Our customers clear silt from tanks, culverts and ponds, and today they must drain them first.
We want to offer them an underwater tracked cleaning robot, sold with its shore station.

1. Volume is 60 sets a year. It is a middle-priced product; cost matters, but so do idle days on site.
2. The robot works submerged to 10 m (IP68), in abrasive mud, up to 40 m from the station.
3. It fits within 1.9 m long, 1.15 m wide and 0.9 m high, and weighs under 600 kg for site cranes.
4. Mean ground pressure stays below 20 kPa. Travel speed reaches at least 12 m/min.
5. One pass clears a strip at least 800 mm wide and leaves no more than 50 mm on a flat, hard floor. The front edge rises 300 mm to climb spoil banks, with 40 kg of sludge on it.
6. It sends 80 m³/h of slurry ashore against 12 m of head and passes 30 mm stones. The customer's hose has a DN100 PN16 flange: eight 18 mm holes on a 180 mm circle.
7. Sites give 400 V three-phase from a 63 A socket, for 30 kW, and washer water at 100 bar, 20 l/min, which may be used on compacted silt.
8. Robot and station travel together within 1.8 m wide, 2.3 m deep and 2.0 m high, under 2 t. The station stands in the rain.
9. One operator works from the bank and can stop everything with one button. No finger reaches moving parts through the station's walls (ISO 13857).
10. We are a plant builder with cutting, forming, welding, machining and painting. Partners cast, forge, mould, print, heat-treat and assemble electronics, and we buy from the usual hydraulic, electrical and drive-parts catalogues.

**Design reasoning**

**Getting 30 kW to the bottom of a tank**

1. **Loads.** I estimate the robot at 520 kg, plus 40 kg of sludge. Two tracks 180 wide with 1044 between wheel centres give 0.376 m², so mean ground pressure is 560 × 9.81 / 0.376 = 14.6 kPa.

2. **Oil from shore, not electric motors under water.** The slurry pump alone needs about 10 kW. A submersible electric motor of that size typically weighs 50 kg or more, which is most of what the mass limit leaves. The hydraulic motor weighs 5 kg. The price is pressure lost in the tether: of 160 bar at the station, an estimated 116 reach the motors.

3. **Flow.** Slurry pump 32 cm³ × 1900 rpm, auger 160 × 100 and tracks 2 × 315 × 19 make 89 l/min, or about 94 with leakage. The station pump is set to 95 l/min at 160 bar, which is 25 kW of oil from a 30 kW motor.

**Getting silt off the floor and ashore**

4. **The slurry pump rides on the robot.** A pump ashore would have to suck. At 80 m³/h, 40 m of DN100 hose costs about 3 m. A 10 m column of heavy slurry adds 2 m and a bank perhaps 3 m, which is beyond practical suction.

5. **A cross auger feeds a central port.** Left and right flights, 220 across on a 76 tube, sweep 896 mm. A bare nozzle would have to be swung sideways. Four 1 mm jets take the washer water.

6. **The auger is driven from inside.** A motor on the head's end, outside the auger's bearing, would bring the width to about 1.17 m, over the limit. So the motor stands on a bevel gearbox, and a 16B-1 chain runs down in an oil-filled case. At 240 N m the chain pulls 240 / 0.049 = 4.9 kN; the gearbox shaft is rated for 5. The case costs a 112 mm gap in the flights.

7. **Pump passages suit stones.** The inlet is 116 across, the impeller has three vanes 47 high, and the duct is 56 high inside. The semi-open impeller runs 1 mm above a replaceable wear plate of 450 HB steel. Back vanes relieve the thrust. A silicon carbide face seal has an oil room and a lip seal behind it.

8. **Two cylinders pull the head up.** Each 40/25 cylinder pulls 766 mm² × 11.6 MPa = 8.9 kN. The lever is shortest, 165 mm, with the head right down, so the pair gives 2.9 kN m. Head and sludge, about 200 kg, need under 1 kN m even if all of it hung at the auger, 487 mm out. A counterbalance valve holds the load. Steel bars of 40 mm take the rods' pull into the arms, past the 3 mm trough.

**Tracks that survive a jam**

9. **Direct drive.** Each orbital motor gives 500 N m at a 126 mm pitch radius, so 4.0 kN a track. Both together exceed the robot's weight, so grip is the limit. At a 680 N m stall the key carries 680 / 0.016 = 42.5 kN on 3 × 35 mm, or 405 MPa. That is why the drive axle is quenched and tempered 42CrMo4. Taper roller bearings and a mud seal sit outboard of the motor.

10. **Recoil.** A jammed track loads its idler with 2 × 5.4 = 10.8 kN. A spring fitted at 5.3 kN gives 15 mm, and a grease ram sets the tension.

**One line to the robot, and one box on the truck**

11. **One 60 mm tether** carries two oil lines, leak oil, water, power, data and a strength member. Separate hoses would snag and need several reels. Three layers of ten turns on a 340 drum hold π × 10 × (0.40 + 0.52 + 0.64) = 49 m. A level wind moves 61 mm a turn. The reel takes up slack at 290 mm/s on its inner layer; the robot drives at 250.

12. **The station stands over its robot.** Side by side, the two would be over 2.5 m wide. So a frame of 50 mm tube has a garage below, and the reel, power pack, tank and cabinet on a deck above.

13. **Stopping and guarding.** Either red button on the cabinet, or the stop on the radio transmitter, opens a safety relay. It drops the pump motor, the reel's torque, the jet water and the oil. Finger guards with 8 mm slots stand behind the front and side vents, the front one 20 mm from the reel.

**How 60 sets a year are made**

- Frames, chassis, head and panels: S235 tube and sheet, sawn, laser cut, folded and welded. This needs no tooling, and one set of flat patterns serves every batch.
- Hubs, axles, pins and housings: turned. Bearing seats in welded wheels, and the seats for the auger's bearing caps in the head, are bored after welding.
- Volute (42CrMo4) and impeller (420 stainless): cast, machined and hardened. Their curved walls would waste most of a solid block. The volute has 1.8° of draft.
- Valve hood: cast A356. Manifold and chain case: milled 6061. The station's lifting eyes: milled from S355 bar.
- Track guides and tether rollers: acetal, which runs wet without grease.
- Bought: motors, cylinders, valves, tracks, bearings, seals, gearboxes, level wind, switchgear, tether and fittings. Bell mouth and tether anchor suit this machine and need supplier drawings.
- Hoses keep their least bend radius and have slack at the lift pivot. The slurry hose is held by beads and clamps.

**Assembly and service**

1. Weld, bore and paint the chassis, head, frame, tank and reel.
2. Fit wheels, final drives and motors, then loop on the tracks and pump them tight.
3. Bolt in the valve box. Build pump and auger drive on the bench, fit them to the head, and pin the head and its cylinders to the chassis.
4. Add hoses, cover, rails and lamps.
5. Fit level wind, power pack, tank, cooler, reel and cabinet. Flush the oil and test the stops.
6. Close the panels and drive the robot in.

The track nipple is greased through a window in the outer plate. Two plugs show whether water has reached the pump's oil room.

**Check against the brief**

1. Volume: suits processes without heavy tooling, but the shop hours for 60 sets aren't worked out. Price: not costed. Idle days: not shown; wear in abrasive mud must be tested.
2. Depth 10 m, IP68: to be tested. Reach: met, about 45 m with two turns left on the drum.
3. Size: met, 1.69 × 1.03 × 0.75 m with the head level, 1.74 long as the head rises, and 0.81 high with the tether arched over. Mass: about 520 kg estimated, to be weighed.
4. Mean ground pressure: met, 14.6 kPa. Speed: met by motor flow, 19 rpm × 11 × 72 mm = 15 m/min.
5. Strip: 896 mm over the auger, but with gaps in the flights of 112 mm at the chain case and 52 mm before the port, where jets and suction must do the work; to be tested. Layer left: to be tested; the flights pass 33 mm above a hard floor when the guard touches it, but the guard's lowest 36 mm has no slots and pushes silt ahead; if over 50 mm stays, that edge must be raised. Front edge: met, 386 mm. The suction duct behind rises only to about 138 mm.
6. Flow and head: to be tested; 3.1 kW of lifting work, for slurry of 1.2 kg/l, faces 10 kW at the shaft. Stones: missed with the guard on, whose slots are 14 mm wide; with it off, 38 mm are free at the tightest place. The guard needs slots 34 mm wide at a pitch of 57, tested for stones that jam between trough and flights, which are 16 mm apart; a hand then reaches the auger, as fingers already do (the slots are 23 mm from the flights, and ISO 13857 asks 120), so an immersion switch on the head must keep the auger's valve shut in air. On the valve hood, a metre behind, it would still be wet when the head climbs out of the water. Its place on the head, its lead past the lift pivot and a sensor that a film of mud doesn't fool have to be worked out first. Flange: met, eight 18 mm holes on 180 mm.
7. Supply: met, 59 A from the 63 A socket with the 30 kW motor at full load. Water: about 19 l/min, to be tested.
8. Size: met, 1.62 × 2.04 × 1.85 m with aerial, lifting eyes and parked robot. Mass: estimated at 1.5 t, though a sum of the pieces comes nearer 1.7 t, before some 200 kg of oil; to be weighed. Rain: to be tested.
9. One stop: to be tested. Fingers: not shown at the front, where 8 mm slots need 20 mm and have just that, with nothing left for tolerances; 6 mm slots, which need 10, must replace them. Met at both sides, where moving parts are over 100 mm behind the finger guards, and at the rear, where the reel is 960 mm away. The 24 mm vents at the rear have no second guard, and ISO 13857 asks 850 mm behind them. On the right the reel's shaft ends 404 mm behind the vents, so bare ones would miss that by 446 mm. The cooler's air flow through the right guard must be tested.
10. Shop: met for our own pieces by the processes above; tether, bell mouth and tether anchor aren't catalogue goods, so suppliers must confirm them.

**Trade-offs I accept, and points still open**

- Tracks run 25 mm outside the head on each side, over uncleared silt.
- There is no camera or track encoder, so the operator steers by sight. In deep, muddy water that fails: a sonar or position sensor must be chosen before release.
- A jammed auger at 330 N m puts 6.7 kN on the gearbox shaft, above its 5 kN rating. A relief valve, not in the model yet, must hold its motor to 116 bar, and so the chain to 4.9 kN.
- The recoil spring's stop plate is overstressed in a jam: held at its sides, it takes 10.8 × 172 / 8 = 232 N m, or 300 MPa beside its hole, too much for S235. It must be 15 mm thick instead of 10, and then pass a load test.
- Parked, the head drops only 3.5° before it meets the floor plate.
- With the head right down, an unworn track comes within 1 mm of the end plates at full take-up. Welding tolerances can exceed that, so spacers in the cylinders must stop the head higher.
- High-chromium iron would outlast the hardened steel pump castings, but is hard to drill and tap.

Without lifting eyes or fork pockets the station could drop off a sling or fork. So each post has an eye welded into its top, which stands through a notch in the roof's corner and takes a 2 t shackle. Any diagonal pair must carry the full 2 t. On slings 45° from upright each eye then takes 9.8 / cos 45° = 13.9 kN, or 48 MPa on the 2 × 9 × 16 mm beside its hole. The sideways pull of 9.8 kN, 53 mm above the middle of the top rails, bends the post with 520 N m, or 70 MPa. One pair alone also pushes the top frame out of square. Bare posts, 0.85 m from deck to top rails, would share that at 4.9 kN each and bend with about 4.9 × 0.85 / 2 = 2.1 kN m, or 280 MPa, which S235 doesn't bear. The bolted roof and panels hold the frame square, with at most 7.3 kN a wall, or 1.2 kN on each of its six top screws, so the station may be lifted only with all of them on. The pair is 2.34 m apart, so each sling must be at least 1.7 m long. Each diagonal pair has yet to pass a proof load above 2 t.

I have not yet put these into the model that follows: the wider guard slots with their switch, the 6 mm slots of the front finger guard, the auger's relief valve, the 15 mm stop plates, the spacers in the cylinders, and the sonar or position sensor. They hold up its release.

design.py (build123d, millimetres) builds the pieces and their assembly, and ends with product, the parts list, where each made piece names the folder of its shop programs. Its other words: bodies: what moves as one, the first standing still; joins: how the copies of a body hold; joints: a tree, each at 0 in the pose drawn; loops: pins that close a linkage; couples: gears, screws, belts and cables; springs: their two ends; cables: drawn only; order: each copy with the way it comes from, and how far; show: about six seconds of the product at work; bends: pressed aside as the other moves; yearly: how many are made in a year; spec: the ratings, loads, sizes and flows of such a product; drives: what moves each axis; tools: tool points with their payload; unit: two parts of one bought reducer or screw; tolerances: datums, sizes and fits that matter, by piece. Part 1 of 7:

FILE: design.py
"""Underwater tracked desilting robot, parked in its hydraulic shore station."""
import math
from functools import cache

from build123d import *


# ---------------------------------------------------------------- station: frame and panels
STATION_W, STATION_L, STATION_H = 1600, 1800, 1800
TUBE, TUBE_WALL = 50, 4  # posts, rails and deck bearers
SILL_H, SILL_WALL = 40, 3
SILL_BEARERS_X = (380, 1220)  # under the tracks
FLOOR_T, FLOOR_INSET = 3, 15
DECK_T, DECK_INSET = 3, 10
DECK_BEARERS_Y, DECK_SEAM = (930, 1130, 1505), 930
PANEL_H, PANEL_T, PANEL_GAP, PANEL_HOLE = 900, 2, 3, 10
PANEL_Z = STATION_H - PANEL_H / 2
DECK_Z = STATION_H - PANEL_H + TUBE + DECK_T
VENT_L, VENT_W, VENT_ROWS, VENT_RISE = 82, 24, 12, 61.5
FRONT_VENTS, FRONT_VENT_PITCH, FRONT_VENT_X = 6, 103, 373
SIDE_VENTS, SIDE_VENT_PITCH = 12, 143
REAR_VENTS = 8
FINGER_SLOT, FINGER_PLAY = 8, 1  # a guard splits each vent beside the reel; ISO 13857 asks 20 mm behind such a slot
BOLT_EDGE, RAIL_BOLTS, POST_BOLTS = 32, 6, 4
CROSS_BOLT_PITCH, SIDE_BOLT_PITCH = 277, 320
FRONT_BOLT_RISE, SIDE_BOLT_RISE = 200, 225
ROOF_BOLTS, ROOF_BOLT_PITCH, ROOF_INSET = 4, 450, 8
SLING_EYE_W, SLING_EYE_T, SLING_EYE_Z, SLING_EYE_HOLE, SLING_EYE_IN = 36, 16, 28, 18, 40  # on top of each post, for a 2 t shackle
RIVET_HOLE = 11  # for blind rivet nuts M8; the panels lie on their heads
RIVET_NUT_D, RIVET_NUT_BODY, RIVET_NUT_HEAD, RIVET_NUT_HT, RIVET_NUT_L, RIVET_NUT_TL, RIVET_NUT_NECK = 8, 10.9, 16, 1.5, 20.5, 8, 9
WINDOW_X, WINDOW_Z, WINDOW_W, WINDOW_H = 1227, 1351, 645, 558
INLET_X, INLET_W, INLET_T, INLET_WINDOW = 1460, 180, 4, (156, 720)  # a fixed plate behind a window of the rear panel
MAINS_Z, INLET_BOLTS, INLET_BOX, BOX_WALL, BOX_GLAND = 1300, (85, 77), (120, 150, 160), 4, 120
WATER_X, WATER_Z, WATER_VALVE_L, GAUGE_Z, ANTENNA_Z = 1420, 1050, 120, 1500, 1650
WATER_STUD, WATER_SOCKET = 30, 12
ANTENNA_FOOT, ANTENNA_STUD, WHIP_D, WHIP_L = (24, 20), 18, 10, 170  # a quarter wave at 433 MHz, clear of the rear panel

# ---------------------------------------------------------------- station: control cabinet
CABINET_X, CABINET_Z = 1223, 1085
CABINET_W, CABINET_D, CABINET_H, CABINET_T = 630, 250, 520, 1.5  # depth
CABINET_BOLTS, FOOT_T, FOOT_BACK, NUT_PLATE_T = (520, 150), 3, 35, 5
BOTTOM_T, GLAND_PLATE, GLAND_PLATE_Y, GLAND_RIM = 4, (470, 140), 175, 20
CABINET_GLANDS_X, CABINET_GLAND_Y, GLAND_THREAD = (-190, -140, -15, 70, 125), 185, 32  # reel, fan, controller, tether, earth
POWER_GLANDS_X, POWER_THREAD, MAINS_CABLE_D, MOTOR_CABLE_D = (-85, 180), 40, 25, 23  # power pack and mains
EARTH_STUDS_X, EARTH_STUD_Y, DOOR_STUD, FOOT_STUD_Z = (-150, 125, 240), 75, (-200, 70), -70  # for door, frame and supply
CABLE_LUG_BARREL = (12, 32)
DOOR_W, DOOR_H, DOOR_D, DOOR_GAP = 566, 464, 22, 3
SEAL_W, SEAL_T, SEAL_SQUEEZE = 10, 6, 1.8  # sponge strip behind the door's face
LIP_X, LIP_W, LIP_H, GUTTER_Y = 10, 522, 440, 28  # the lip that it shuts on
PIVOT_X, PIVOT_Y, PIVOT_SHOULDER, PIVOT_HOLE = -DOOR_W / 2 + 12, 12, 30, 6.3  # concealed door pivots
CONTROL_PITCH, CONTROL_ROWS_Z, CONTROL_HOLE = 64, (214, 131), 22.3  # IEC 60947-5-1 panel hole
LOCK_X, LOCK_Z = 252, 228
GEAR_PLATE_W, GEAR_PLATE_H, GEAR_PLATE_D, GEAR_PLATE_T = 560, 460, 20, 2
DIN_L, DIN_Z, DIN_SCREWS = 510, (170, 390), 490  # 35 mm top-hat rail to EN 60715
SWITCHGEAR = {  # rail, places along it, width, height, depth
    "Main breaker": (0, (180,), 72, 90, 75),
    "Contactor": (0, (100, 40, -20), 55, 120, 120),
    "Overload relay": (0, (-85,), 55, 90, 100),
    "Motor starter": (0, (-140,), 45, 90, 85),
    "Reel inverter": (0, (-200,), 72, 130, 130),
    "Earth terminal": (0, (EARTH_STUDS_X[2],), 36, 60, 60),
    "Control breaker": (1, (247, 64), 36, 90, 75),
    "Power supply": (1, (186,), 85, 125, 125),
    "Phase monitor": (1, (128,), 23, 90, 75),
    "Safety relay": (1, (100,), 23, 100, 110),
    "Controller": (1, (-20,), 120, 90, 75),
    "Radio receiver": (1, (-170,), 70, 90, 60)}

# ---------------------------------------------------------------- station: power pack, tank, cooler and reel
PACK_X, PACK_Y, PACK_SHAFT_H = 770, 1030, 200  # flange face of the IEC 200L motor
PACK_FEET, PACK_FOOT_X, PACK_FOOT_T, PACK_HOLE = (305, 318), 285.5, 25, 18.5
MOUNT_D, MOUNT_H, MOUNT_STUD, MOUNT_BAR_T = 100, 60, 45, 8
MOUNT_Z = DECK_Z + MOUNT_BAR_T
BELL_L, BELL_PCD, OIL_PUMP_BOLTS = 230, 350, 146  # FF350 flange and SAE B two-bolt flange
TANK_X, TANK_Y = 700, DECK_BEARERS_Y[-1]
TANK_L, TANK_W, TANK_H, TANK_T, TANK_LEG = 1100, 500, 440, 3, 40
TANK_TOP_T, LID_T, GASKET_T, GASKET_SQUEEZE, TANK_BOLTS = 8, 4, 2, 0.4, (1170, 400)
DRAIN_Z, SOCKET_L, LEAK_OIL_AT = 54, 17, ((-110, -195), (230, -195))  # leak oil of the oil pump, and of the crawler
BAFFLE_X, BAFFLE_H, BAFFLE_T, SWITCH_AT = -300, 330, 2, (-110, 195)
SIGHT_X, SIGHT_Z, SIGHT_BOLTS, SIGHT_WINDOW = 800, 1335, 127, (30, 160)  # the oil level is read through the rear panel
MANHOLE_X, MANHOLE_D, MANHOLE_PCD, MANHOLE_BOLTS = 60, 280, 320, 8
FILTERS_X, FILTER_HOLE, FILTER_BOLTS = (-400, 420), 90, 126
SUCTION_STUB, RETURN_STUB = (52, 65), (44, 85)  # diameter and reach of each filter's port; the suction line is DN50, like the pump's inlet
RELIEF_X, RELIEF_BOLTS, BREATHER_AT = -220, 130, (300, 160)
COOLER_X, COOLER_Y, COOLER_BOLTS = 1420, 540, (180, 380)
REEL_X, REEL_Y, REEL_Z = 500, 430, 1375
REEL_D, REEL_W, REEL_T = 820, 610, 3
DRUM_D, DRUM_WALL, DISC_D = 340, 3, 200
TETHER_D, TETHER_BEND, TETHER_LAYERS, TETHER_TURNS = 60, 180, 3, 10  # 49 of its 50 m lie on the drum, and the cheeks stand a whole layer above them
TETHER_PITCH, TETHER_GUIDE_R = REEL_W / TETHER_TURNS, TETHER_BEND - TETHER_D / 2  # what the level wind moves in a turn; the radius of chute and bell mouth
COIL_D = DRUM_D + 2 * TETHER_LAYERS * TETHER_D
REEL_SHAFT_D, REEL_KEY_L = 50, 70
DRIVE_PILLOW, UNION_PILLOW, GEARMOTOR_OUT = 355, 660, 495  # from the middle of the reel: the drive lies to the left, the union to the right
GEARMOTOR_W, GEARMOTOR_CAP, REEL_MOTOR_AT, REEL_MOTOR_L, ENCODER = 100, 2, (-85, 72), 250, (58, 50)  # a cap shuts in the end of its hollow shaft
UNION_HUB, UNION_CASE, UNION_END = 320, 385, 620  # where its turning hub and its case begin, and where the slip ring ends
UNION_D, UNION_STUB, UNION_PORTS, SLIP_RING_AT = 150, 110, (410, 452, 494, 536), 590  # oil in, oil back, leak oil, water
ANCHOR_R, ANCHOR_L, ANCHOR_W, ANCHOR_IN, ANCHOR_BOLTS = 207, 200, 70, 62, (232, 36)
REEL_LINES = ((225, -90, 337), (189, -54, 337), (227, -90, 368), (205, -68, 368), (185, -48, 368))  # height at the anchor and at the union, and place along the axis
RING_D, RING_SCREW, ROTOR_SCREW = 62.5, 26, UNION_HUB + 20  # set screws of the pillow blocks and of the union
PILLOW_H, PILLOW_BOLTS = 57.2, 159  # UCP210
STAND_W, STAND_TOP, STAND_T, STAND_SPLAY, STAND_WEB_T = 60, 250, 5, 6, 4
TORQUE_ARM, TORQUE_BUSH = 180, (12, 32, 20)  # gearmotor and union ride on the shaft, and an arm with a rubber bush holds each
REEL_BEARERS_X = (REEL_X - DRIVE_PILLOW, REEL_X + DRIVE_PILLOW, REEL_X + UNION_PILLOW)  # under the stands, and beside the chute
WELL_W, WELL_Y, HORN_NOTCH = 2 * DRIVE_PILLOW - TUBE, (720, 835), (8, 25)  # the tether runs down through the deck behind the drum
CHUTE_AT, CHUTE_ARC, CHUTE_T, CHUTE_GUIDE, CHUTE_HORN = (595, 1020), (-100, 22), 4, 30, 25  # y and z of its axis; the tether runs out forward under it
REAR_CHUTE_AT, REAR_CHUTE_ARC, REAR_CHUTE_TAIL = (957, 1005), 60, 20  # y and z of its axis; the tether runs rearward under it to the docked crawler
REAR_CHUTE_W, REAR_CHUTE_T, REAR_CHUTE_BEND = 600, 3, 7
WIND_Y, WIND_W, WIND_H, WIND_STROKE, WIND_PARKED = 845, 55, 70, 550, 15  # the level wind; its carriage stands that far from the left end
WIND_END, WIND_MOTOR_L, WIND_SCREWS = 20, 130, (630, 30)  # a socket reaches its bolts on either side of the rear chute
CARRIAGE_L, CARRIAGE_H, CARRIAGE_T, CARRIAGE_SCREWS = 100, 54, 15, 34
FAIRLEAD_L, FAIRLEAD_T, FAIRLEAD_GAP = 150, 10, TETHER_D + 2
GUIDE_ROLLER_D, GUIDE_ROLLER_L, ROLLER_PIN_D, ROLLER_FLOAT = 44, 65, 20, 0.5

# ---------------------------------------------------------------- crawler: x across, y rearward from the guard, z up from the sole
PARKED_X, PARKED_Y, PARKED_TURN = 735, -10, -4.5
TRAVEL = 600  # as far as it drives with its weight still on the floor plate
SIDES = (-1, 1)
TRACK_X, TRACK_W, TRACK_PITCH, TRACK_LINKS, SPROCKET_TEETH = 415, 180, 72, 40, 11
AXLE_Z, IDLER_Y = 155, 480
WHEELBASE = (TRACK_LINKS - SPROCKET_TEETH) * TRACK_PITCH / 2
SPROCKET_Y = IDLER_Y + WHEELBASE
PITCH_R = SPROCKET_TEETH * TRACK_PITCH / (2 * math.pi)
RUN_R, CORE_T, CORE_L, CORE_W = 118, 16, 24, 80  # steel cores of the track
HORN_GAP, HORN_T, HORN_H, CARCASS_R = 26, 10, 22, 143
LAND_IN, LAND_T = HORN_GAP / 2 + HORN_T, 5  # outside the horns the rubber covers the cores, and the rollers run on it
SPROCKET_R, SPROCKET_T, SPROCKET_PCD, SPROCKET_PILOT = 138, 20, 80, 56
ROLLERS_Y, ROLLER_D, RIM_T, RIM_BORE = (732, 894, 1128, 1290), 140, 20, 70  # a quarter of a link out of step with each other
TREAD_IN, TREAD_T, TREAD_BORE = LAND_IN + 3, 15, 60  # a roller has two rims, astride the horns
ROLLER_SINK = 0.8  # into the rubber, under the crawler's weight
ROLLER_Z = AXLE_Z - RUN_R + ROLLER_D / 2 - ROLLER_SINK
HUB_HALF, HUB_SEAT, HUB_BEARING = 50, 23, 37  # from the middle of a wheel
FRAME_T, WALL_X, SKIRT_X = 8, 302, 482
FRAME_FRONT, SKIRT_REAR, SKIRT_LOW, SKIRT_TOP = 430, 1320, 90, 265
ACCESS_Y, ACCESS_Z, ACCESS_L, ACCESS_H = 815, 223, 90, 40
BAY_W = SKIRT_X - WALL_X - FRAME_T  # between wall and skirt
BAY_X = SKIRT_X - BAY_W / 2
WEB_Y, WEB_Z, WEB_T = 640, 245, 3
GUIDE_ENDS, GUIDE_W, GUIDE_H, GUIDE_SCREWS_Y = (-320, 360), SPROCKET_T, 25, (-230, 60, 270)  # the horns have the same play on it as on the wheels
GUIDE_NOSE, GUIDE_TIP, GUIDE_RAMP = 70, 6, 30  # each end is tapered for the horns and ramped for the cores
GUIDE_Y = (WEB_Y + SKIRT_REAR) / 2
SLIDE_Y, SLIDE_L, SLIDE_H, RECOIL, SLACKEN = 455, 90, 24, 15, 32  # the idler gives on its spring, and comes back further when the grease is let out
YOKE_BACK, YOKE_LOW, YOKE_TOP, YOKE_PLAY = 623, 130, 238, 1
YOKE_BACK_T, YOKE_BACK_LOW, PLUNGER_STUD = 15, 140, 33  # it bears the 10.8 kN of a jammed track, and clears the first roller when it is drawn back
SPRING_Z, SPRING_Y, SPRING_L, SPRING_FREE, SPRING_D, SPRING_WIRE, SPRING_COILS = 212, 835, 170, 198, 62, 12, 9  # fitted at 5.3 kN
SEAT_T, STOP_T, STOP_LOW, TENSION_ROD, ROD_IN, ROD_HOLE, STOP_SLEEVE = 5, 10, 182, 250, 18, 16.4, (25, 4)
GREASE_RAM_D, GREASE_RAM_L, PLUNGER_D, GREASE_FLOOR, NIPPLE_Y = 45, 140, 25, 795, 802  # 18 mm of its stroke of 50 are left to take up wear
SAE_SPIGOT, SAE_PCD = 82.55, 106.4  # SAE J744 size A flange
HOUSING_SPIGOT, HOUSING_FLANGE, HOUSING_END = 89, 345, 391
AXLE_BEARINGS_X, AXLE_FLANGE_X, AXLE_END = (322, 378), 393, 312  # the outer faces of two taper roller bearings, back to back
TAPER_BEARING, TAPER_CUP, TAPER_ANGLE, AXLE_SHIM = (50, 80, 20), 15.5, 16, (50.1, 62, 3)  # 32010 X to ISO 355; the shim is picked for 0.05 of end play
BODY_W, BODY_FRONT, BODY_REAR, BODY_LOW, BODY_TOP, COVER_T = 880, 660, 1590, 405, 540, 2
STRAP_T = 4  # lamp brackets and hub caps
PAN_T = 3  # floor and rear wall of the body
PAN_W, PAN_Z = BODY_W - 2 * COVER_T - 2, BODY_LOW + PAN_T
REAR_BULKHEAD_Y, REAR_BULKHEAD_T, BEARER_X, BEARER_T = 1315, 5, 350, 12
GUSSET_L, GUSSET_H, GUSSET_T = 180, 117, 6  # behind the lugs of the arms and cylinders
RAIL_POSTS_Y, RAIL_L, RAIL_D, RAIL_WALL, RAIL_CORNER, RAIL_LEAN, BRACKET_T = (720, 1110, 1500), 850, 22, 2, 420, 25, 6
BRACKET_W, BRACKET_R = 32, 12  # rail posts and jet stays
EYES_Y, EYE_POST = (BODY_FRONT + 26, 1020), 30  # either side of the centre of mass; a post stands behind the rear ones
LAMP_X, LAMP_Y, LAMP_RISE, LAMP_D = 225, 750, 65, 90
PIPE_D, PIPE_WALL, PIPE_Z, PIPE_Y, PIPE_L = 108, 4, 250, 1500, 155  # DN100
SLURRY_HOSE_D, CUFF_L, BEAD_D, BEAD_AT = 120, 55, 3, 6  # the hose is 795 long between the pipes, and bends to a radius of 470 at the least
BEAD_R, BEAD_ARC = (PIPE_D + BEAD_D) / 2 + 0.05, 359
FLANGE_D, FLANGE_T, FLANGE_PCD, FLANGE_HOLE = 220, 20, 180, 18  # DN100 PN16 to EN 1092-1
PORT_D, PORT_PITCH, PORT_CORE, PORT_DEPTH = 16.66, 1.337, 15.25, 15  # G 3/8 to ISO 228
MAIN_D, MAIN_PITCH, MAIN_CORE, MAIN_DEPTH = 20.96, 1.814, 19, 17  # G 1/2 to ISO 228, for the pump's motor
SUPPLY_D, SUPPLY_CORE, SUPPLY_DEPTH = 26.44, 24.5, 19  # G 3/4 to ISO 228, for the tether's two oil lines
OIL_PLUG_D, OIL_PLUG_PITCH, OIL_PLUG_CORE = 9.73, 0.907, 8.8  # G 1/8 to ISO 228
PORT_SPARE = 3  # thread left beyond a fitting's stud
FITTING_L, MAIN_FITTING_L, ELBOW_RISE, ELBOW_REACH = 48, 60, 26, 54
FERRULES = {6: (16, 4.5), 10: (22, 9), 12: (24, 10), 16: (27, 14), 19: (32, 17)}  # outside and bore of a hose's end, by its DN
MOTOR_PORTS = (140, 175)  # along a travel motor

# ---------------------------------------------------------------- crawler: valve box
BLOCK_Y, BLOCK_L, BLOCK_W, BLOCK_H = 1130, 300, 170, 115
VALVES_X, VALVE_Y, VALVE_THREAD = (-100, -50, 0, 50, 100), -35, 27  # left track, lift, pump, auger, right track
CAVITY = ((25, 36), (23, 55.5), (21, 80), (19, 104))  # diameter and depth of each step; the three lower ones are bored and reamed for the seals
CAVITY_THREAD, VALVE_STUD, VALVE_NECK = 19, 16, (24, 4)
HEAD_SEAT, HEAD_SEAT_DEPTH, HEAD_SEAT_ANGLE, HEAD_RING = 29.4, 3.1, 15, (23.6, 2.9)  # the cone for the O-ring under a valve's head: M27 x 2 to ISO 6149
LEAD_IN, WORK_BORE = 30, 11  # the cone that leads a seal into its step, in degrees, and the drillings to the small motors
LEVEL_T, LEVEL_A, LEVEL_P, LEVEL_B = 28, 50, 72, 94  # below the top of the block
BLOCK_FEET, HOOD_SCREWS = (260, 130), (286, 156)
HOOD_L, HOOD_W, HOOD_H, HOOD_WALL, HOOD_FLANGE, HOOD_DRAFT = 268, 138, 125, 7, 10, 1.5
HOOD_GLANDS_X, HOOD_GLAND_Y, SPOT_D, SPOT_DEPTH = (-80, 0, 80), 41, 29, 1.5
COIL_PLUGS_X, COIL_PLUG_Y = (-92, -46, 0, 46, 92), -23  # on the board
RING_L, RING_W, RING_R, RING_CORD, GROOVE_W, GROOVE_DEPTH = 264, 134, 18, 3, 4, 2.3
BOARD_L, BOARD_W, BOARD_T, BOARD_Y, STANDOFF_H = 230, 64, 1.6, 23, 10
BOARD_HOLES = [(x, y) for x in (-110, -23, 23, 110) for y in (-27, 27)]
PEGS_APART, PEG_HOLE = 12.34, 3  # of the supply's socket, under the first gland
CHECK_AT, CHECK_SCREWS = (-50, 840), 96
TETHER_HEAD_AT, TETHER_HEAD_SCREWS, TETHER_HEAD_H = (-260, 1470), (60, 124), 190
TETHER_SEAT, TETHER_SEAT_T = (92, 230), 15
BELL_THREAD, BELL_THREAD_L, BELL_COLLAR, BELL_WALL = 80, 20, 94, 5  # the bell mouth that screws onto the tether's head
UPPER_OUTLETS = 152  # height of those for water, leak oil and cable

# ---------------------------------------------------------------- crawler: head, arms and lift
HEAD_W, END_T, END_R = 960, 6, 134
AUGER = Vector(150, 172)  # y and z of the auger's axis
TROUGH_R, TROUGH_T, TROUGH_END = 129, 3, -100
GUARD_Y, GUARD_LOW, KNEE_Z, GUARD_LEAN, GUARD_T = -5, 38, 195, 40, 3
SLOTS, SLOT_PITCH, SLOT_W, SLOT_L = 32, 28.5, 14, 52
SLOPE_ROWS, FACE_ROWS = (55, 116, 177), (34, 95)  # down from the guard's top edge, and down from its knee
GUARD_SCREWS, GUARD_SCREW_PITCH, GUARD_SIDE_X = 8, 112, 460
BAR_W, BAR_T, TAB_L, TAB_DOWN = 28, 8, 22, (112, 62)
PORT_W, DUCT_H, DUCT_T, DUCT_BACK = 152, 60, 4, 70  # suction duct
LIFT = Vector(620, 300)
LIFT_RANGE = (-10, 30)
ARM_X, ARM_W, CHEEK_T, ARM_FOOT, ARM_APEX, ARM_TAIL, CAP_T, CAP_TAIL = 210, 40, 6, 65, Vector(440, 490), 35, 6, 130
LIFT_LUG_T, LIFT_PIN, BUSH_D = 20, 25, 32
CYLINDER_X, CYLINDER_REAR, CYLINDER_FRONT = 295, Vector(610, 505), Vector(262, 290)  # the rod lugs of the lowered head pass inside the tracks and their side play
CYLINDER_CLOSED, CYLINDER_STROKE, CYLINDER_PORTS = 303, 140, (50, 205)
RAM_ELBOW_SWEEP = 30
EYE_W, LUG_T, LUG_R, CYLINDER_PIN = 25, 10, 22, 20
LUG_BAR_D, LUG_BAR_BOSS, LUG_BAR_AT = 40, 30, (28, 156)  # angle and radius from the auger; it takes the rod's pull into the arm
JET_L, JET_D, JET_WALL, JET_ALONG, JET_RISE = 850, 22, 4, 55, 112
JET_HOSE_RISE = 15
NOZZLES_X, NOZZLE_L, NOZZLE_D, NOZZLE_LEAN = (-390, -130, 130, 390), 62, 10, 40
NOZZLE_BORE, NOZZLE_LAND, ORIFICE = 6, 5, 1
STAY_SCREWS = (97, 119)  # along the arm's cap

# ---------------------------------------------------------------- crawler: auger and its drive
SHAFT_D, SHAFT_L, KEY_L = 35, 992, 180
SLEEVE_D, SLEEVE_KEY_L, OUTPUT_D = 56, 36, 32
FLIGHT_D, FLIGHT_PITCH, FLIGHT_T = 220, 160, 4
LEFT_FLIGHTS_X, RIGHT_FLIGHTS_X = (-446, -366, -286, -206, -126), (10, 206, 286, 366)
CORE_D, CORE_WALL, PLUG_L, PLUG_COLLAR, ROTOR_END = 76, 4, 48, 22, 466
PLUG_NOSE, PLUG_SCREW = (70, 8), 15  # the nose runs inside the cap, and keeps stones and string from the seal
CAP_D, CAP_SPIGOT, CAP_PCD, CAP_IN, CAP_OUT = 110, 80, 95, 460, 503
CHAIN_PITCH, CHAIN_TEETH, CHAIN_LINKS, CHAIN_ROLLER, CHAIN_RISE = 25.4, 12, 30, 15.88, 37  # 16B-1 to ISO 606
CHAIN_INSIDE, CHAIN_PLATE_H, TOOTH_W = 17.02, 21, 16.2
CHAIN_C = (CHAIN_LINKS - CHAIN_TEETH) * CHAIN_PITCH / 2
CHAIN_R = CHAIN_PITCH / 2 / math.sin(math.pi / CHAIN_TEETH)
CASE_R, CASE_HALF, CASE_ROOM_R, CASE_ROOM, CASE_SCREW_R = 77, 40, 63, 20, 70
CASE_FLOAT, EAR_R, CASE_BUSH = 2, 20, (10, 28)  # the case rides on the auger's shaft, and one rubber bush takes its torque to the arm
TENSIONER_AT, TENSIONER_L, TENSIONER_T, TENSIONER_ROOM, TENSIONER_PIN_IN = (50, 64.5), 130, 0.8, 10, 8
CASE_FILLER, CASE_TAP, CASE_SCREW_SEAT = (145, 40), 17, 25  # the chain runs in oil; the filler lies between trough and gearbox
CASE_X = ARM_X - ARM_W / 2 - CASE_FLOAT - CASE_HALF  # the joint between the halves
GEARBOX, GEARBOX_LEAN, GEARBOX_PILOT, GEARBOX_PCD, GEARBOX_TOP = 120, 23, 60, 82, 65
GEARBOX_CORNER, GEARBOX_ROOM, GEARBOX_TAP, MITRE_CONE = 28, 90, 14, (27, 42)  # its round corners clear the volute; inner and outer pitch radius of both gears
AUGER_MOTOR_PORTS, AUGER_MOTOR_PORTS_Y = (72, 122), (-14, 14)

# ---------------------------------------------------------------- crawler: slurry pump; heights along its axis from the wear plate
PUMP_FOOT, PUMP_LEAN = Vector(445, 128), 12
BED_T, WEAR_T, INLET_D = 6, 6, 116
TONGUE_R, SPIRAL_R, THROAT_R, OUTLET_AT, OUTLET_R = 116, 126, 155, (-105, 125), 50
CHAMBER_H, VOLUTE_H, VOLUTE_WALL, VOLUTE_DRAFT, OUTLET_D = 64, 84, 10, 1.8, 96
BOSS_R = 14
VOLUTE_TAP = 21
VOLUTE_BOSSES = ((121, -86), (128, 52), (-140, -78), (-172, 30), (-156, 176), (-37, 128))
OUTLET_BOLTS, OUTLET_FLANGE_T = ((-156, 176), (-37, 128), (-124, 55)), 10
BEND_START, BEND_MIDDLE, BEND_TAIL, BEND_MITRE, BEND_SWING = 60, 70, 80, 18, 10  # it is swung toward the middle
IMPELLER_D, VANES, VANE_TOP, SHROUD_T, IMPELLER_HUB = 220, 3, 48, 9, (20, 63)
VANE_LINE, VANE_T = ((0, 62), (55, 84), (100, 104)), 9  # angle and radius
BACK_VANES, BACK_VANE_SPAN, BACK_VANE_T, BACK_VANE_H = 6, (32, 108), 7, 4  # they take the pressure off the shroud, and so the thrust off the bearing
SEAL_BORE, SEAL_SEAT, PUMP_BODY_D = 60, 90, 84
OIL_ROOM = (105, 121)  # barrier oil between the face seal and a lip seal
YELLOW_LOW, YELLOW_TOP, YELLOW_FLANGE, YELLOW_SQUARE, YELLOW_CORNERS, STUD_PCD, STUD_L = 197, 325, 14, 102, 130, 108, 150
PUMP_BEARINGS, THRUST_W, REGISTER = (131, 304), 20.6, 10
COLUMN_D, COLUMN_TOP, COLUMN_PCD, PUMP_MOTOR_PCD = 56, 480, 70, 88
PUMP_SHAFT_TOP, COUPLING_LOW, COUPLING_L, PUMP_KEYS = 427, 392, 76, (42, 409)
PUMP_MOTOR_PORT = 112

# ---------------------------------------------------------------- standards
COARSE = {3: 0.5, 4: 0.7, 5: 0.8, 6: 1, 8: 1.25, 10: 1.5, 12: 1.75, 16: 2}
TAP_DRILL = {3: 2.5, 4: 3.3, 5: 4.2, 6: 5, 8: 6.8, 10: 8.5, 12: 10.2, 16: 14}
CLEAR = {3: 3.2, 4: 4.5, 5: 5.5, 6: 6.6, 8: 9, 10: 11, 12: 13.5, 16: 17.5}
SPANNER = {6: 10, 8: 13, 10: 16, 12: 18, 16: 24}
HEAD_H = {8: 5.3, 10: 6.4, 12: 7.5, 16: 10}
NUT_H = {6: 5.2, 8: 6.8, 10: 8.4, 12: 10.8, 16: 14.8}
CAP_HEAD = {3: 5.5, 4: 7, 5: 8.5, 6: 10, 8: 13, 10: 16, 12: 18}
HEX_KEY = {3: 2.5, 4: 3, 5: 4, 6: 5, 8: 6, 10: 8, 12: 10}
KEYS = {22: (6, 6, 3.5), 25: (8, 7, 4), 32: (10, 8, 5), 35: (10, 8, 5), 50: (14, 9, 5.5), 55: (16, 10, 6), 56: (8, 7, 4)}  # DIN 6885: width, height, depth in the shaft; the thin chain sleeve takes two small keys
CIRCLIPS = {20: (19, 1.2, 2.6), 25: (23.9, 1.2, 3), 50: (47, 2, 5.1)}  # DIN 471: groove, thickness, width
BEND_R = {1.5: 2, 2: 2, 3: 4, 4: 5, 5: 6, 6: 8, 8: 10}  # inside radius for each sheet
DRILL_POINT = 140
WELD_GAP = 0.2
TIGHT, FIRM = 0.015, 0.01  # of a bearing's seat in a housing, and on a shaft
SLIP = 0.02  # off a shaft whose ring or hub slides on
EDGE = 0.6  # lead-in chamfer of turned ends and mouths
BREAK = 0.3  # on the cut edges of sheets that a hand meets; small pieces are tumbled instead

# ---------------------------------------------------------------- turned pieces: where each starts, then diameter and end of each step
HUB_BORE, RIM_PLAY = 47 - TIGHT, 0.1  # the rims slip on and are welded, and the seats are bored after that
HUB = dict(start=-HUB_HALF, outside=[(TREAD_BORE - RIM_PLAY, -TREAD_IN), (RIM_BORE - RIM_PLAY, RIM_T / 2), (76, TREAD_IN), (TREAD_BORE - RIM_PLAY, HUB_HALF)],
           inside=[(HUB_BORE, -HUB_SEAT), (41, HUB_SEAT), (HUB_BORE, HUB_HALF)])
BAY_IN, BAY_OUT, YOKE_IN = WALL_X + FRAME_T - TRACK_X, SKIRT_X - TRACK_X, FRAME_T + YOKE_PLAY
ROLLER_AXLE = dict(start=BAY_IN, outside=[(25, -HUB_BEARING), (20 - SLIP, BAY_OUT)])
IDLER_AXLE = dict(start=BAY_IN + YOKE_IN, outside=[(25, -HUB_BEARING), (20 - SLIP, BAY_OUT - YOKE_IN)])
ROLLER_SLEEVE = dict(start=HUB_BEARING + 0.2, outside=[(25, BAY_OUT)], inside=[(20.05, BAY_OUT)])
IDLER_SLEEVE = dict(start=HUB_BEARING + 0.2, outside=[(25, BAY_OUT - YOKE_IN)], inside=[(20.05, BAY_OUT - YOKE_IN)])
AXLE_HOUSING = dict(start=WALL_X + 0.5, outside=[(HOUSING_SPIGOT, WALL_X + FRAME_T), (128, HOUSING_FLANGE), (100, HOUSING_END)],
                    inside=[(SAE_SPIGOT + 0.05, WALL_X + FRAME_T), (80 - TIGHT, AXLE_BEARINGS_X[0] + TAPER_BEARING[2]), (71, AXLE_BEARINGS_X[1] - TAPER_BEARING[2]), (80 - TIGHT, HOUSING_END)])
SPROCKET_X = TRACK_X - SPROCKET_T / 2
CORE_PLUG_D, CORE_PLUG_H = 45, 8
CORE_PLUG_X = SPROCKET_X + SPROCKET_T - CORE_PLUG_H - 0.3  # on a shoulder, and shut in by the hub cap
DRIVE_AXLE = dict(start=AXLE_END, outside=[(50 + FIRM, AXLE_BEARINGS_X[1]), (60, AXLE_FLANGE_X), (100, SPROCKET_X), (SPROCKET_PILOT - 0.1, SPROCKET_X + SPROCKET_T - 1)],
                  inside=[(32, AXLE_END + 52), (40, CORE_PLUG_X), (CORE_PLUG_D, SPROCKET_X + SPROCKET_T - 1)], clip=(50, AXLE_BEARINGS_X[0] - AXLE_SHIM[2], -1))
ROLLER_GRIP = GUIDE_ROLLER_L + 2 * ROLLER_FLOAT
FAIRLEAD_PIN = dict(start=2 - FAIRLEAD_T, outside=[(ROLLER_PIN_D - 0.1, ROLLER_GRIP + 5)], clip=(ROLLER_PIN_D, ROLLER_GRIP, 1))  # plug welded from behind
FAIRLEAD_ROLLER = dict(start=ROLLER_FLOAT, outside=[(GUIDE_ROLLER_D, ROLLER_GRIP - ROLLER_FLOAT)], inside=[(ROLLER_PIN_D + 0.2, ROLLER_GRIP - ROLLER_FLOAT)])
LIFT_BUSH = dict(start=-13.5, outside=[(BUSH_D + 0.05, 13.5)], inside=[(LIFT_PIN, 13.5)])
LIFT_GRIP, CYLINDER_GRIP = ARM_W + 0.3, EYE_W + 1 + 2 * LUG_T + 0.3
LIFT_PIVOT = dict(start=-LIFT_GRIP - 5, outside=[(LIFT_PIN - 0.08, 0), (34, 4)], clip=(LIFT_PIN, -LIFT_GRIP, -1))
CYLINDER_PIVOT = dict(start=-CYLINDER_GRIP - 5, outside=[(CYLINDER_PIN - 0.1, 0), (28, 4)], clip=(CYLINDER_PIN, -CYLINDER_GRIP, -1))
ROTOR_PLUG = dict(start=0, outside=[PLUG_NOSE, (CORE_D, PLUG_COLLAR), (CORE_D - 2 * CORE_WALL - 0.4, PLUG_L)], inside=[(SHAFT_D + 0.25, PLUG_L)])
AUGER_CAP = dict(start=CAP_IN, outside=[(CAP_SPIGOT - 0.1, HEAD_W / 2), (CAP_D, CAP_OUT - 9), (CAP_SPIGOT, CAP_OUT)], inside=[(72 - TIGHT, SHAFT_L / 2), (50, SHAFT_L / 2 + 1.5), (0, CAP_OUT)])
CASE_BORE = 65 - TIGHT  # cassette seal and bearing; both of its rings are pressed, so it has C3 play
CHAIN_SLEEVE = dict(start=-CASE_HALF, outside=[(50 + FIRM, -CASE_ROOM - 1), (SLEEVE_D - SLIP, CASE_ROOM + 1), (50 + FIRM, CASE_HALF)], inside=[(SHAFT_D + 0.05, CASE_HALF)])
NOZZLE = dict(start=0, outside=[(NOZZLE_D, NOZZLE_L)])
SEAL_HOUSING = dict(start=VOLUTE_H - 8, outside=[(SEAL_BORE - 0.1, VOLUTE_H), (PUMP_BODY_D - 6, YELLOW_LOW)],
                    inside=[(46, SEAL_SEAT + 10), (30, OIL_ROOM[0]), (44, OIL_ROOM[1]), (47, PUMP_BEARINGS[0]), (52, YELLOW_LOW)])
PUMP_SPACER = dict(start=PUMP_BEARINGS[0] + THRUST_W, outside=[(51.95, YELLOW_LOW + REGISTER - 0.2)], inside=[(45, YELLOW_LOW + REGISTER - 0.2)])  # also centres the two housings
BEARING_HOUSING = dict(start=YELLOW_LOW, outside=[(YELLOW_CORNERS, YELLOW_TOP)], inside=[(52, YELLOW_LOW + REGISTER), (45, PUMP_BEARINGS[1] - 1), (52 - TIGHT, YELLOW_TOP)],
                       waist=(PUMP_BODY_D + 2, YELLOW_LOW + YELLOW_FLANGE, YELLOW_TOP - YELLOW_FLANGE), blend=2.5)
COLUMN = dict(start=YELLOW_TOP - 4, outside=[(51.9, YELLOW_TOP), (PUMP_BODY_D, COLUMN_TOP - 12), (104, COLUMN_TOP)], inside=[(42, COLUMN_TOP - 6), (50, COLUMN_TOP)],
              waist=(COLUMN_D, YELLOW_TOP + 8, COLUMN_TOP - 12))
PUMP_SHAFT = dict(start=IMPELLER_HUB[0] + 1, clip=(25, PUMP_BEARINGS[0], -1),
                  outside=[(22 - SLIP, IMPELLER_HUB[1]), (25 + FIRM, PUMP_BEARINGS[0] + THRUST_W), (31, PUMP_BEARINGS[1]), (25 + FIRM, COUPLING_LOW), (22 - SLIP, PUMP_SHAFT_TOP)])
PUMP_COUPLING = dict(start=0, outside=[(38, COUPLING_L)], inside=[(22, COUPLING_L)])

CUT = Mode.SUBTRACT
UP = (Align.CENTER, Align.CENTER, Align.MIN)


# ================================================================ features
def way(degrees):
    return Vector(math.cos(math.radians(degrees)), math.sin(math.radians(degrees)))


def heading(v):
    return math.degrees(math.atan2(v.Y, v.X))


def row(count, pitch, middle=0):
    return [middle + (k - (count - 1) / 2) * pitch for k in range(count)]


def corners(a, b):
    return [(x, y) for x in row(2, a) for y in row(2, b)]


def circle(diameter, count, first=0):
    return [tuple(way(first + 360 * k / count) * diameter / 2)[:2] for k in range(count)]


def tangent(point, centre, radius, hand):
    """Where a line from the point touches the circle; hand 1 or -1 chooses the side."""
    reach = Vector(point) - centre
    return centre + way(heading(reach) + hand * math.degrees(math.acos(radius / reach.length))) * radius


def facing(at, normal, x_dir=None):
    return Plane(origin=at, z_dir=normal, x_dir=x_dir).location


def rod(d, z0, z1, mode=Mode.ADD):
    with Locations((0, 0, z0)):
        Cylinder(d / 2, z1 - z0, align=UP, mode=mode)


def block(x0, x1, y0, y1, z0, z1, mode=Mode.ADD):
    with Locations((x0, y0, z0)):
        Box(x1 - x0, y1 - y0, z1 - z0, align=Align.MIN, mode=mode)


def holes(d, *points):
    with Locations(*points):
        Circle(d / 2, mode=CUT)


def outline(*points):
    with BuildSketch() as sketch:
        with BuildLine():
            Polyline(*points, close=True)
        make_face()
    return sketch.sketch


def revolved(*points):
    """A solid of revolution about z, from radius and height."""
    with BuildPart() as solid:
        with BuildSketch(Plane.XZ):
            with BuildLine():
                Polyline(*points, close=True)
            make_face()
        revolve(axis=Axis.Z)
    return solid.part


def point_length(d, angle=DRILL_POINT):
    return d / 2 / math.tan(math.radians(angle / 2))


def drilled(d, depth, angle=DRILL_POINT):
    """A blind hole down from the current places, ending in the drill's point."""
    add(revolved((0, 0), (d / 2, 0), (d / 2, -depth), (0, -depth - point_length(d, angle))), mode=CUT)


def tapped(d, depth):
    """A blind thread down from the current places; the drill goes three pitches further."""
    rod(d, -depth, 0, CUT)
    drilled(TAP_DRILL[d], depth + 3 * COARSE[d])


def sharp_corners(sketch):
    """The vertices at which two edges meet at an angle."""
    def tangents(vertex):
        return [edge % end for edge in sketch.edges() for end in (0, 1) if (edge @ end - Vector(vertex)).length < 1e-3]

    return [vertex for vertex in sketch.vertices() if abs(Vector.dot(*tangents(vertex))) < 0.999]


def hexagon(across, z0, z1):
    with BuildPart() as prism:
        with BuildSketch(Plane.XY.offset(z0)):
            RegularPolygon(across / 2, 6, major_radius=False)
        extrude(amount=z1 - z0)
    return prism.part


def folded(points, t, radius=None):
    """The section of a bent sheet, from the corners of its middle line."""
    points, mean = [Vector(p) for p in points], (radius or BEND_R[t]) + t / 2
    runs = [heading(b - a) for a, b in zip(points, points[1:])]
    with BuildSketch() as section:
        with BuildLine():
            for off in (t / 2, -t / 2):
                last = points[0] + way(runs[0] + 90) * off
                for corner, before, after in zip(points[1:], runs, runs[1:]):
                    turn = (after - before + 180) % 360 - 180
                    hand = math.copysign(90, turn)
                    centre = corner - way(before) * mean * math.tan(math.radians(abs(turn) / 2)) + way(before + hand) * mean
                    arc = [centre - way(before + hand + turn * k / 2) * (mean - off * hand / 90) for k in range(3)]
                    Line(last, arc[0])
                    ThreePointArc(*arc)
                    last = arc[2]
                Line(last, points[-1] + way(runs[-1] + 90) * off)
            for end, run in ((points[0], runs[0]), (points[-1], runs[-1])):
                Line(end + way(run + 90) * t / 2, end - way(run + 90) * t / 2)
        make_face()
    return section.sketch


def channel(width, depth, t):
    """A U section by its outside sizes, with its back on y = 0."""
    x = (width - t) / 2
    return folded([(-x, depth), (-x, t / 2), (x, t / 2), (x, depth)], t)


def break_edges(sheet, t, edge):
    """Chamfers the cut edges on both faces of a sheet, but not the round holes, which screws, pipes and caps fill; edge 0 leaves the blank as it is cut."""
    skins = sheet.faces().filter_by(lambda face: all(abs(side.length - t) > 1e-3 for side in face.edges()))
    sides = [side for skin in skins for side in skin.edges() if not side.is_closed]
    if edge:
        chamfer([side for side in sides if sides.count(side) == 1], edge)


def openings(shape, t, edge, places):
    """A pattern of like cut-outs with broken edges, up through a sheet from those places."""
    size = shape.bounding_box().size
    with BuildPart() as rim:
        with BuildSketch():
            Rectangle(size.X + 4, size.Y + 4)
            add(shape, mode=CUT)
        extrude(amount=t)
        break_edges(rim, t, edge)
    with BuildPart() as opening:
        Box(size.X + 2, size.Y + 2, t, align=UP)
        add(rim.part, mode=CUT)
    with Locations(*places):
        add(opening.part, mode=CUT)


def box_section(w, h, wall):
    with BuildSketch() as section:
        RectangleRounded(w, h, 1.5 * wall)
        RectangleRounded(w - 2 * wall, h - 2 * wall, 0.5 * wall, mode=CUT)
    return section.sketch


def stepped(start, steps, inside=False):
    """Radius and height along the steps of a turned piece; every outer corner has a lead-in where its step is high enough."""
    line, z, sign = [], start, -1 if inside else 1
    for k, (d, end) in enumerate(steps):
        r = d / 2
        lead = [d and (j not in range(len(steps)) or sign * (r - steps[j][0] / 2) > 2 * EDGE) for j in (k - 1, k + 1)]
        line += [(r - sign * EDGE, z), (r, z + EDGE)] if lead[0] else [(r, z)]
        line += [(r, end - EDGE), (r - sign * EDGE, end)] if lead[1] else [(r, end)]
        z = end
    return line


def clip_groove(d, face, side):
    """Diameter, start and end of the circlip groove beside a face."""
    groove, t = CIRCLIPS[d][:2]
    return (groove, *sorted((face, face + side * (t + 0.1))))


def turned(start, outside, inside=None, clip=None, waist=None, blend=0):
    bore = stepped(start, inside, True) if inside else [(0, start), (0, outside[-1][1])]
    with BuildPart() as piece:
        add(revolved(*stepped(start, outside), *bore[::-1]))
        for d, z0, z1 in filter(None, (clip and clip_groove(*clip), waist)):
            add(revolved((d / 2, z0), (d * 2, z0), (d * 2, z1), (d / 2, z1)), mode=CUT)
        if blend:  # from the waist into its flanges
            fillet(piece.edges().filter_by(GeomType.CIRCLE).filter_by(lambda edge: abs(2 * edge.radius - waist[0]) < 1e-3), blend)
    return piece.part


def hub_keyway(d, z0, z1):
    """The keyway in a hub of that bore, toward +x."""
    w, h, deep = KEYS[d]
    block(0, d / 2 - deep + h + 0.3, -w / 2, w / 2, z0, z1, CUT)


def key_shape(d, length, middle):
    """A round-ended key on a shaft along z, toward +x: the key itself, or its seat when taken away."""
    w, h, deep = KEYS[d]
    with BuildPart() as key:
        with BuildSketch(Plane.YZ.offset(d / 2 - deep)):
            with Locations((0, middle)):
                SlotOverall(length, w, rotation=90)
        extrude(amount=h)
    return key.part


# ================================================================ station frame and panels
def post(side):
    with BuildPart() as tube:
        extrude(box_section(TUBE, TUBE, TUBE_WALL), STATION_H)
        with Locations(*[facing((0, -TUBE / 2, z), (0, -1, 0)) for z in row(POST_BOLTS, FRONT_BOLT_RISE, PANEL_Z)],
                       *[facing((side * TUBE / 2, 0, z), (side, 0, 0)) for z in row(POST_BOLTS, SIDE_BOLT_RISE, PANEL_Z)]):
            rod(RIVET_HOLE, -TUBE_WALL, 0, CUT)
    return tube.part


def make_left_post():
    return post(-1)


def make_right_post():
    return post(1)


def make_lifting_eye():
    """A plug for the top of a post, with a blade along x, which is turned toward the opposite post."""
    side = TUBE - 2 * TUBE_WALL - WELD_GAP  # half the gap on each side
    with BuildPart() as eye:
        with BuildSketch():
            RectangleRounded(side, side, 5, rotation=45)
        extrude(amount=-SLING_EYE_IN)
        chamfer(eye.faces().sort_by(Axis.Z)[-1].edges(), TUBE_WALL)  # room for the weld
        with BuildSketch(Plane.XZ):
            with Locations((0, -SLING_EYE_IN / 2)):
                Rectangle(SLING_EYE_W, SLING_EYE_IN / 2 + SLING_EYE_Z, align=(Align.CENTER, Align.MIN))
            with Locations((0, SLING_EYE_Z)):
                Circle(SLING_EYE_W / 2)
                Circle(SLING_EYE_HOLE / 2, mode=CUT)
        extrude(amount=SLING_EYE_T / 2, both=True)
    return eye.part


def rail(span, bolt_pitch):
    """Top rail; turned over it is a deck rail, and the roof's holes drain it."""
    with BuildPart() as tube:
        extrude(Plane.YZ * box_section(TUBE, TUBE, TUBE_WALL), span / 2 - TUBE, both=True)
        with Locations(*[facing((x, -TUBE / 2, TUBE / 2 - BOLT_EDGE), (0, -1, 0)) for x in row(RAIL_BOLTS, bolt_pitch)],
                       *[Pos(x, 0, TUBE / 2) for x in row(ROOF_BOLTS, ROOF_BOLT_PITCH)]):
            rod(RIVET_HOLE, -TUBE_WALL, 0, CUT)
    return tube.part


def make_cross_rail():
    return rail(STATION_W, CROSS_BOLT_PITCH)


def make_side_rail():
    return rail(STATION_L, SIDE_BOLT_PITCH)


def make_rivet_nut():
    with BuildPart() as nut:
        Cylinder(RIVET_NUT_HEAD / 2, RIVET_NUT_HT, align=(Align.CENTER, Align.CENTER, Align.MIN))
        Cylinder(RIVET_NUT_BODY / 2, RIVET_NUT_L - RIVET_NUT_HT, align=(Align.CENTER, Align.CENTER, Align.MAX))
        chamfer(nut.faces().sort_by(Axis.Z)[0].edges(), 0.4)
        with Locations((0, 0, (RIVET_NUT_HT - RIVET_NUT_L) / 2 - 0.3)):
            with PolarLocations(RIVET_NUT_BODY / 2, 24):  # straight knurl
                Box(0.3, 0.06 * RIVET_NUT_BODY, RIVET_NUT_L - RIVET_NUT_HT - 0.6, mode=Mode.SUBTRACT)
        Cylinder(RIVET_NUT_D / 2, 3 * RIVET_NUT_L, mode=Mode.SUBTRACT)
        with Locations((0, 0, RIVET_NUT_HT - RIVET_NUT_L + RIVET_NUT_TL)):  # the neck that folds
            Cylinder(RIVET_NUT_NECK / 2, RIVET_NUT_L, align=(Align.CENTER, Align.CENTER, Align.MIN), mode=Mode.SUBTRACT)
    return nut.part


def vented_tube(span, h, wall):
    with BuildPart() as tube:
        extrude(Plane.YZ * box_section(TUBE, h, wall), span / 2 - TUBE, both=True)
        rod(7, -h / 2, wall - h / 2, CUT)  # vents the weld and drains
    return tube.part


def make_cross_sill():
    return vented_tube(STATION_W, SILL_H, SILL_WALL)


def make_side_sill():
    return vented_tube(STATION_L, SILL_H, SILL_WALL)


def make_deck_bearer():
    return vented_tube(STATION_W, TUBE, TUBE_WALL)


def make_reel_bearer():
    return vented_tube(DECK_SEAM + TUBE / 2, TUBE, TUBE_WALL)


def between_posts(inset):
    with BuildSketch() as sheet:
        Rectangle(STATION_W - 2 * inset, STATION_L - 2 * inset)
        with GridLocations(STATION_W - TUBE, STATION_L - TUBE, 2, 2):
            Rectangle(TUBE + 2, TUBE + 2, mode=CUT)
    return sheet.sketch

def make_floor_plate(edge=BREAK):
    with BuildPart() as plate:
        extrude(between_posts(FLOOR_INSET), FLOOR_T)
        split(bisect_by=Plane.XZ)  # two halves suit the laser's table
        break_edges(plate, FLOOR_T, edge)
    return plate.part


MOUNTS = [(PACK_X + PACK_FOOT_X + x, PACK_Y + y) for x, y in corners(*PACK_FEET)]
TANK_FEET = [(TANK_X + x, TANK_Y + y) for x, y in corners(*TANK_BOLTS)]
COOLER_FEET = [(COOLER_X + x, COOLER_Y + y) for x, y in corners(*COOLER_BOLTS)]
WIND_FEET = [(REEL_X + x, WIND_Y + WIND_W / 2 + y) for x, y in corners(*WIND_SCREWS)]


def deck(keep):
    with BuildPart() as plate:
        with BuildSketch():
            add(between_posts(DECK_INSET))
            with Locations((-STATION_W / 2, -STATION_L / 2)):
                holes(CLEAR[16], *MOUNTS)
                holes(CLEAR[10], *TANK_FEET, *COOLER_FEET)
                holes(CLEAR[8], *WIND_FEET)
                with Locations((REEL_X, WELL_Y[0])):
                    Rectangle(WELL_W + 2, WELL_Y[1] - WELL_Y[0], align=(Align.CENTER, Align.MIN), mode=CUT)  # the tether runs down here
                    with GridLocations(WELL_W + 2 - HORN_NOTCH[0], 0, 2, 1):
                        Rectangle(*HORN_NOTCH, align=(Align.CENTER, Align.MAX), mode=CUT)  # for the cheeks of the chute
        extrude(amount=DECK_T)
        split(bisect_by=Plane.XZ.offset(STATION_L / 2 - DECK_SEAM), keep=keep)
    return plate.part


def make_front_deck():
    return deck(Keep.TOP)


def make_rear_deck():
    return deck(Keep.BOTTOM)


def make_tether_chute(edge=BREAK):
    """Drawn in y and z about its axis."""
    (first, last), outer, inner = CHUTE_ARC, TETHER_GUIDE_R, TETHER_GUIDE_R - CHUTE_T
    with BuildPart() as chute:
        with BuildSketch():
            with BuildLine():
                for r in (outer, inner):
                    CenterArc((0, 0), r, first, last - first)
                Line(way(last) * outer, way(last) * inner)
                Polyline(*[way(first) * r + way(first - 90) * lip for r, lip in ((outer, 0), (outer, 20), (inner, 20), (inner, 0))])
            make_face()
        extrude(amount=WELL_W / 2 - CHUTE_T, both=True)
        break_edges(chute, CHUTE_T, edge)
    return chute.part


def make_chute_cheek():
    """Lies against a reel bearer, and keeps the tether on the chute; above the deck it is a flush horn, which the fairlead passes."""
    (first, last), top = CHUTE_ARC, DECK_Z - DECK_T - TUBE_WALL - CHUTE_AT[1]
    rim, flush, inner = TETHER_GUIDE_R + CHUTE_GUIDE, TETHER_GUIDE_R, TETHER_GUIDE_R - CHUTE_HORN
    front = way(first) * rim + way(first - 90) * 25
    with BuildPart() as plate:
        with BuildSketch() as face:
            with BuildLine():
                guide, back, throat = [CenterArc((0, 0), r, start, end - start) for r, end in ((rim, first), (flush, last), (inner, last)) for start in [math.degrees(math.asin(top / r))]]
                Line(guide @ 0, back @ 0)
                Line(back @ 1, throat @ 1)
                Polyline(throat @ 0, (front.X, top), front, guide @ 1)
            make_face()
            fillet(sharp_corners(face), 4)
        extrude(amount=CHUTE_T)
    return plate.part


def make_rear_chute(edge=BREAK):
    """Drawn in y and z about its axis: from the well's rear edge, ahead of the fairlead, down round the deck bearer and up to the deck again."""
    top, slope = DECK_Z - REAR_CHUTE_AT[1], math.radians(REAR_CHUTE_ARC)
    knee, heel = Vector(-TETHER_GUIDE_R * math.tan(slope / 2), -TETHER_GUIDE_R), Vector(REAR_CHUTE_TAIL, -TETHER_GUIDE_R)
    nose = Vector(knee.X - (top - knee.Y) / math.tan(slope), top)
    with BuildPart() as chute:
        with BuildSketch() as section:
            add(outline(nose, knee, heel, (heel.X, top)))
            for corner, radius in ((knee, TETHER_GUIDE_R), (nose, REAR_CHUTE_BEND), (heel, REAR_CHUTE_BEND)):
                fillet(section.vertices().sort_by_distance(corner)[0], radius)
            offset(amount=-REAR_CHUTE_T, mode=CUT)
            with Locations((WELL_Y[1] - REAR_CHUTE_AT[0], top - DECK_T)):
                Rectangle(2 * TETHER_GUIDE_R, DECK_T, align=Align.MIN, mode=CUT)  # the deck closes it
        extrude(amount=REAR_CHUTE_W / 2, both=True)
        break_edges(chute, REAR_CHUTE_T, edge)
    return chute.part


def make_mount_bar():
    """Takes the motor's mounts across two deck bearers."""
    with BuildPart() as bar:
        with BuildSketch():
            Rectangle(MOUNT_D, PACK_FEET[1] + MOUNT_D)
            holes(CLEAR[16], *[(0, y) for y in row(2, PACK_FEET[1])])
        extrude(amount=MOUNT_BAR_T)
    return bar.part


def panel_bolts(span):
    """Places of a panel's screws about its middle."""
    pitch, rise = (CROSS_BOLT_PITCH, FRONT_BOLT_RISE) if span == STATION_W else (SIDE_BOLT_PITCH, SIDE_BOLT_RISE)
    return [(x, y) for x in row(RAIL_BOLTS, pitch) for y in row(2, PANEL_H - 2 * BOLT_EDGE)] + [(x, y) for x in row(2, span - TUBE) for y in row(POST_BOLTS, rise)]


def panel_face(span, bolt_hole):
    with BuildSketch() as sheet:
        RectangleRounded(span - 2 * PANEL_GAP, PANEL_H, 2)
        holes(bolt_hole, *panel_bolts(span))
    return sheet.sketch


def vent_places(columns, pitch, middle=0):
    return [(x, y) for x in row(columns, pitch, middle) for y in row(VENT_ROWS, VENT_RISE)]


VENT, HALF_VENT = SlotOverall(VENT_L, VENT_W), Rectangle(VENT_L, FINGER_SLOT)
FRONT_VENTS_AT, SIDE_VENTS_AT = vent_places(FRONT_VENTS, FRONT_VENT_PITCH, FRONT_VENT_X - STATION_W / 2), vent_places(SIDE_VENTS, SIDE_VENT_PITCH)


def make_front_panel(edge=BREAK):
    with BuildPart() as panel:
        with BuildSketch():
            add(panel_face(STATION_W, PANEL_HOLE))
            with Locations((WINDOW_X - STATION_W / 2, WINDOW_Z - PANEL_Z)):
                RectangleRounded(WINDOW_W, WINDOW_H, 2, mode=CUT)
        extrude(amount=PANEL_T)
        break_edges(panel, PANEL_T, edge)
        openings(VENT, PANEL_T, edge, FRONT_VENTS_AT)
    return panel.part


def make_side_panel(edge=BREAK):
    with BuildPart() as panel:
        extrude(panel_face(STATION_L, PANEL_HOLE), PANEL_T)
        break_edges(panel, PANEL_T, edge)
        openings(VENT, PANEL_T, edge, SIDE_VENTS_AT)
    return panel.part


def finger_face(span):
    """A guard lies between frame and panel, round the heads of the rivet nuts."""
    return panel_face(span, RIVET_NUT_HEAD + 2 * FINGER_PLAY)


def finger_slots(vents, edge):
    """A bar stays behind the middle of each vent."""
    openings(HALF_VENT, RIVET_NUT_HT, edge, [(x, y) for x, middle in vents for y in row(2, VENT_W - FINGER_SLOT, middle)])


def make_front_finger_guard(edge=BREAK):
    with BuildPart() as guard:
        with BuildSketch():
            add(finger_face(STATION_W))
            with Locations((CABINET_X - STATION_W / 2, CABINET_Z + CABINET_H / 2 - PANEL_Z)):
                RectangleRounded(CABINET_W + 4 * FINGER_PLAY, CABINET_H + 4 * FINGER_PLAY, 2, mode=CUT)  # closes the gap round the cabinet too
        extrude(amount=RIVET_NUT_HT)
        break_edges(guard, RIVET_NUT_HT, edge)
        finger_slots(FRONT_VENTS_AT, edge)
    return guard.part


def make_side_finger_guard(edge=BREAK):
    with BuildPart() as guard:
        extrude(finger_face(STATION_L), RIVET_NUT_HT)
        break_edges(guard, RIVET_NUT_HT, edge)
        finger_slots(SIDE_VENTS_AT, edge)
    return guard.part


def make_rear_panel(edge=BREAK):
    with BuildPart() as panel:
        with BuildSketch():
            add(panel_face(STATION_W, PANEL_HOLE))
            for x, z, size in ((INLET_X, PANEL_Z, INLET_WINDOW), (SIGHT_X, SIGHT_Z, SIGHT_WINDOW)):
                with Locations((STATION_W / 2 - x, z - PANEL_Z)):
                    RectangleRounded(*size, 10, mode=CUT)
        extrude(amount=PANEL_T)
        break_edges(panel, PANEL_T, edge)
        openings(VENT, PANEL_T, edge, vent_places(REAR_VENTS, SIDE_VENT_PITCH))
    return panel.part


def make_inlet_plate():
    """Stands on the deck against the post, so that the panel comes off without wires or hoses; y is the station's height."""
    with BuildPart() as plate:
        with BuildSketch():
            with Locations((0, DECK_Z)):
                Rectangle(INLET_W, STATION_H - TUBE - DECK_Z, align=(Align.CENTER, Align.MIN))
            with Locations((0, MAINS_Z)):
                Circle(35, mode=CUT)
                holes(CLEAR[6], *corners(*INLET_BOLTS))
            holes(GLAND_THREAD + 0.5, (INLET_X - WATER_X, WATER_Z))
            holes(CLEAR[12], (0, GAUGE_Z), (0, ANTENNA_Z))
        extrude(amount=INLET_T)
    return plate.part
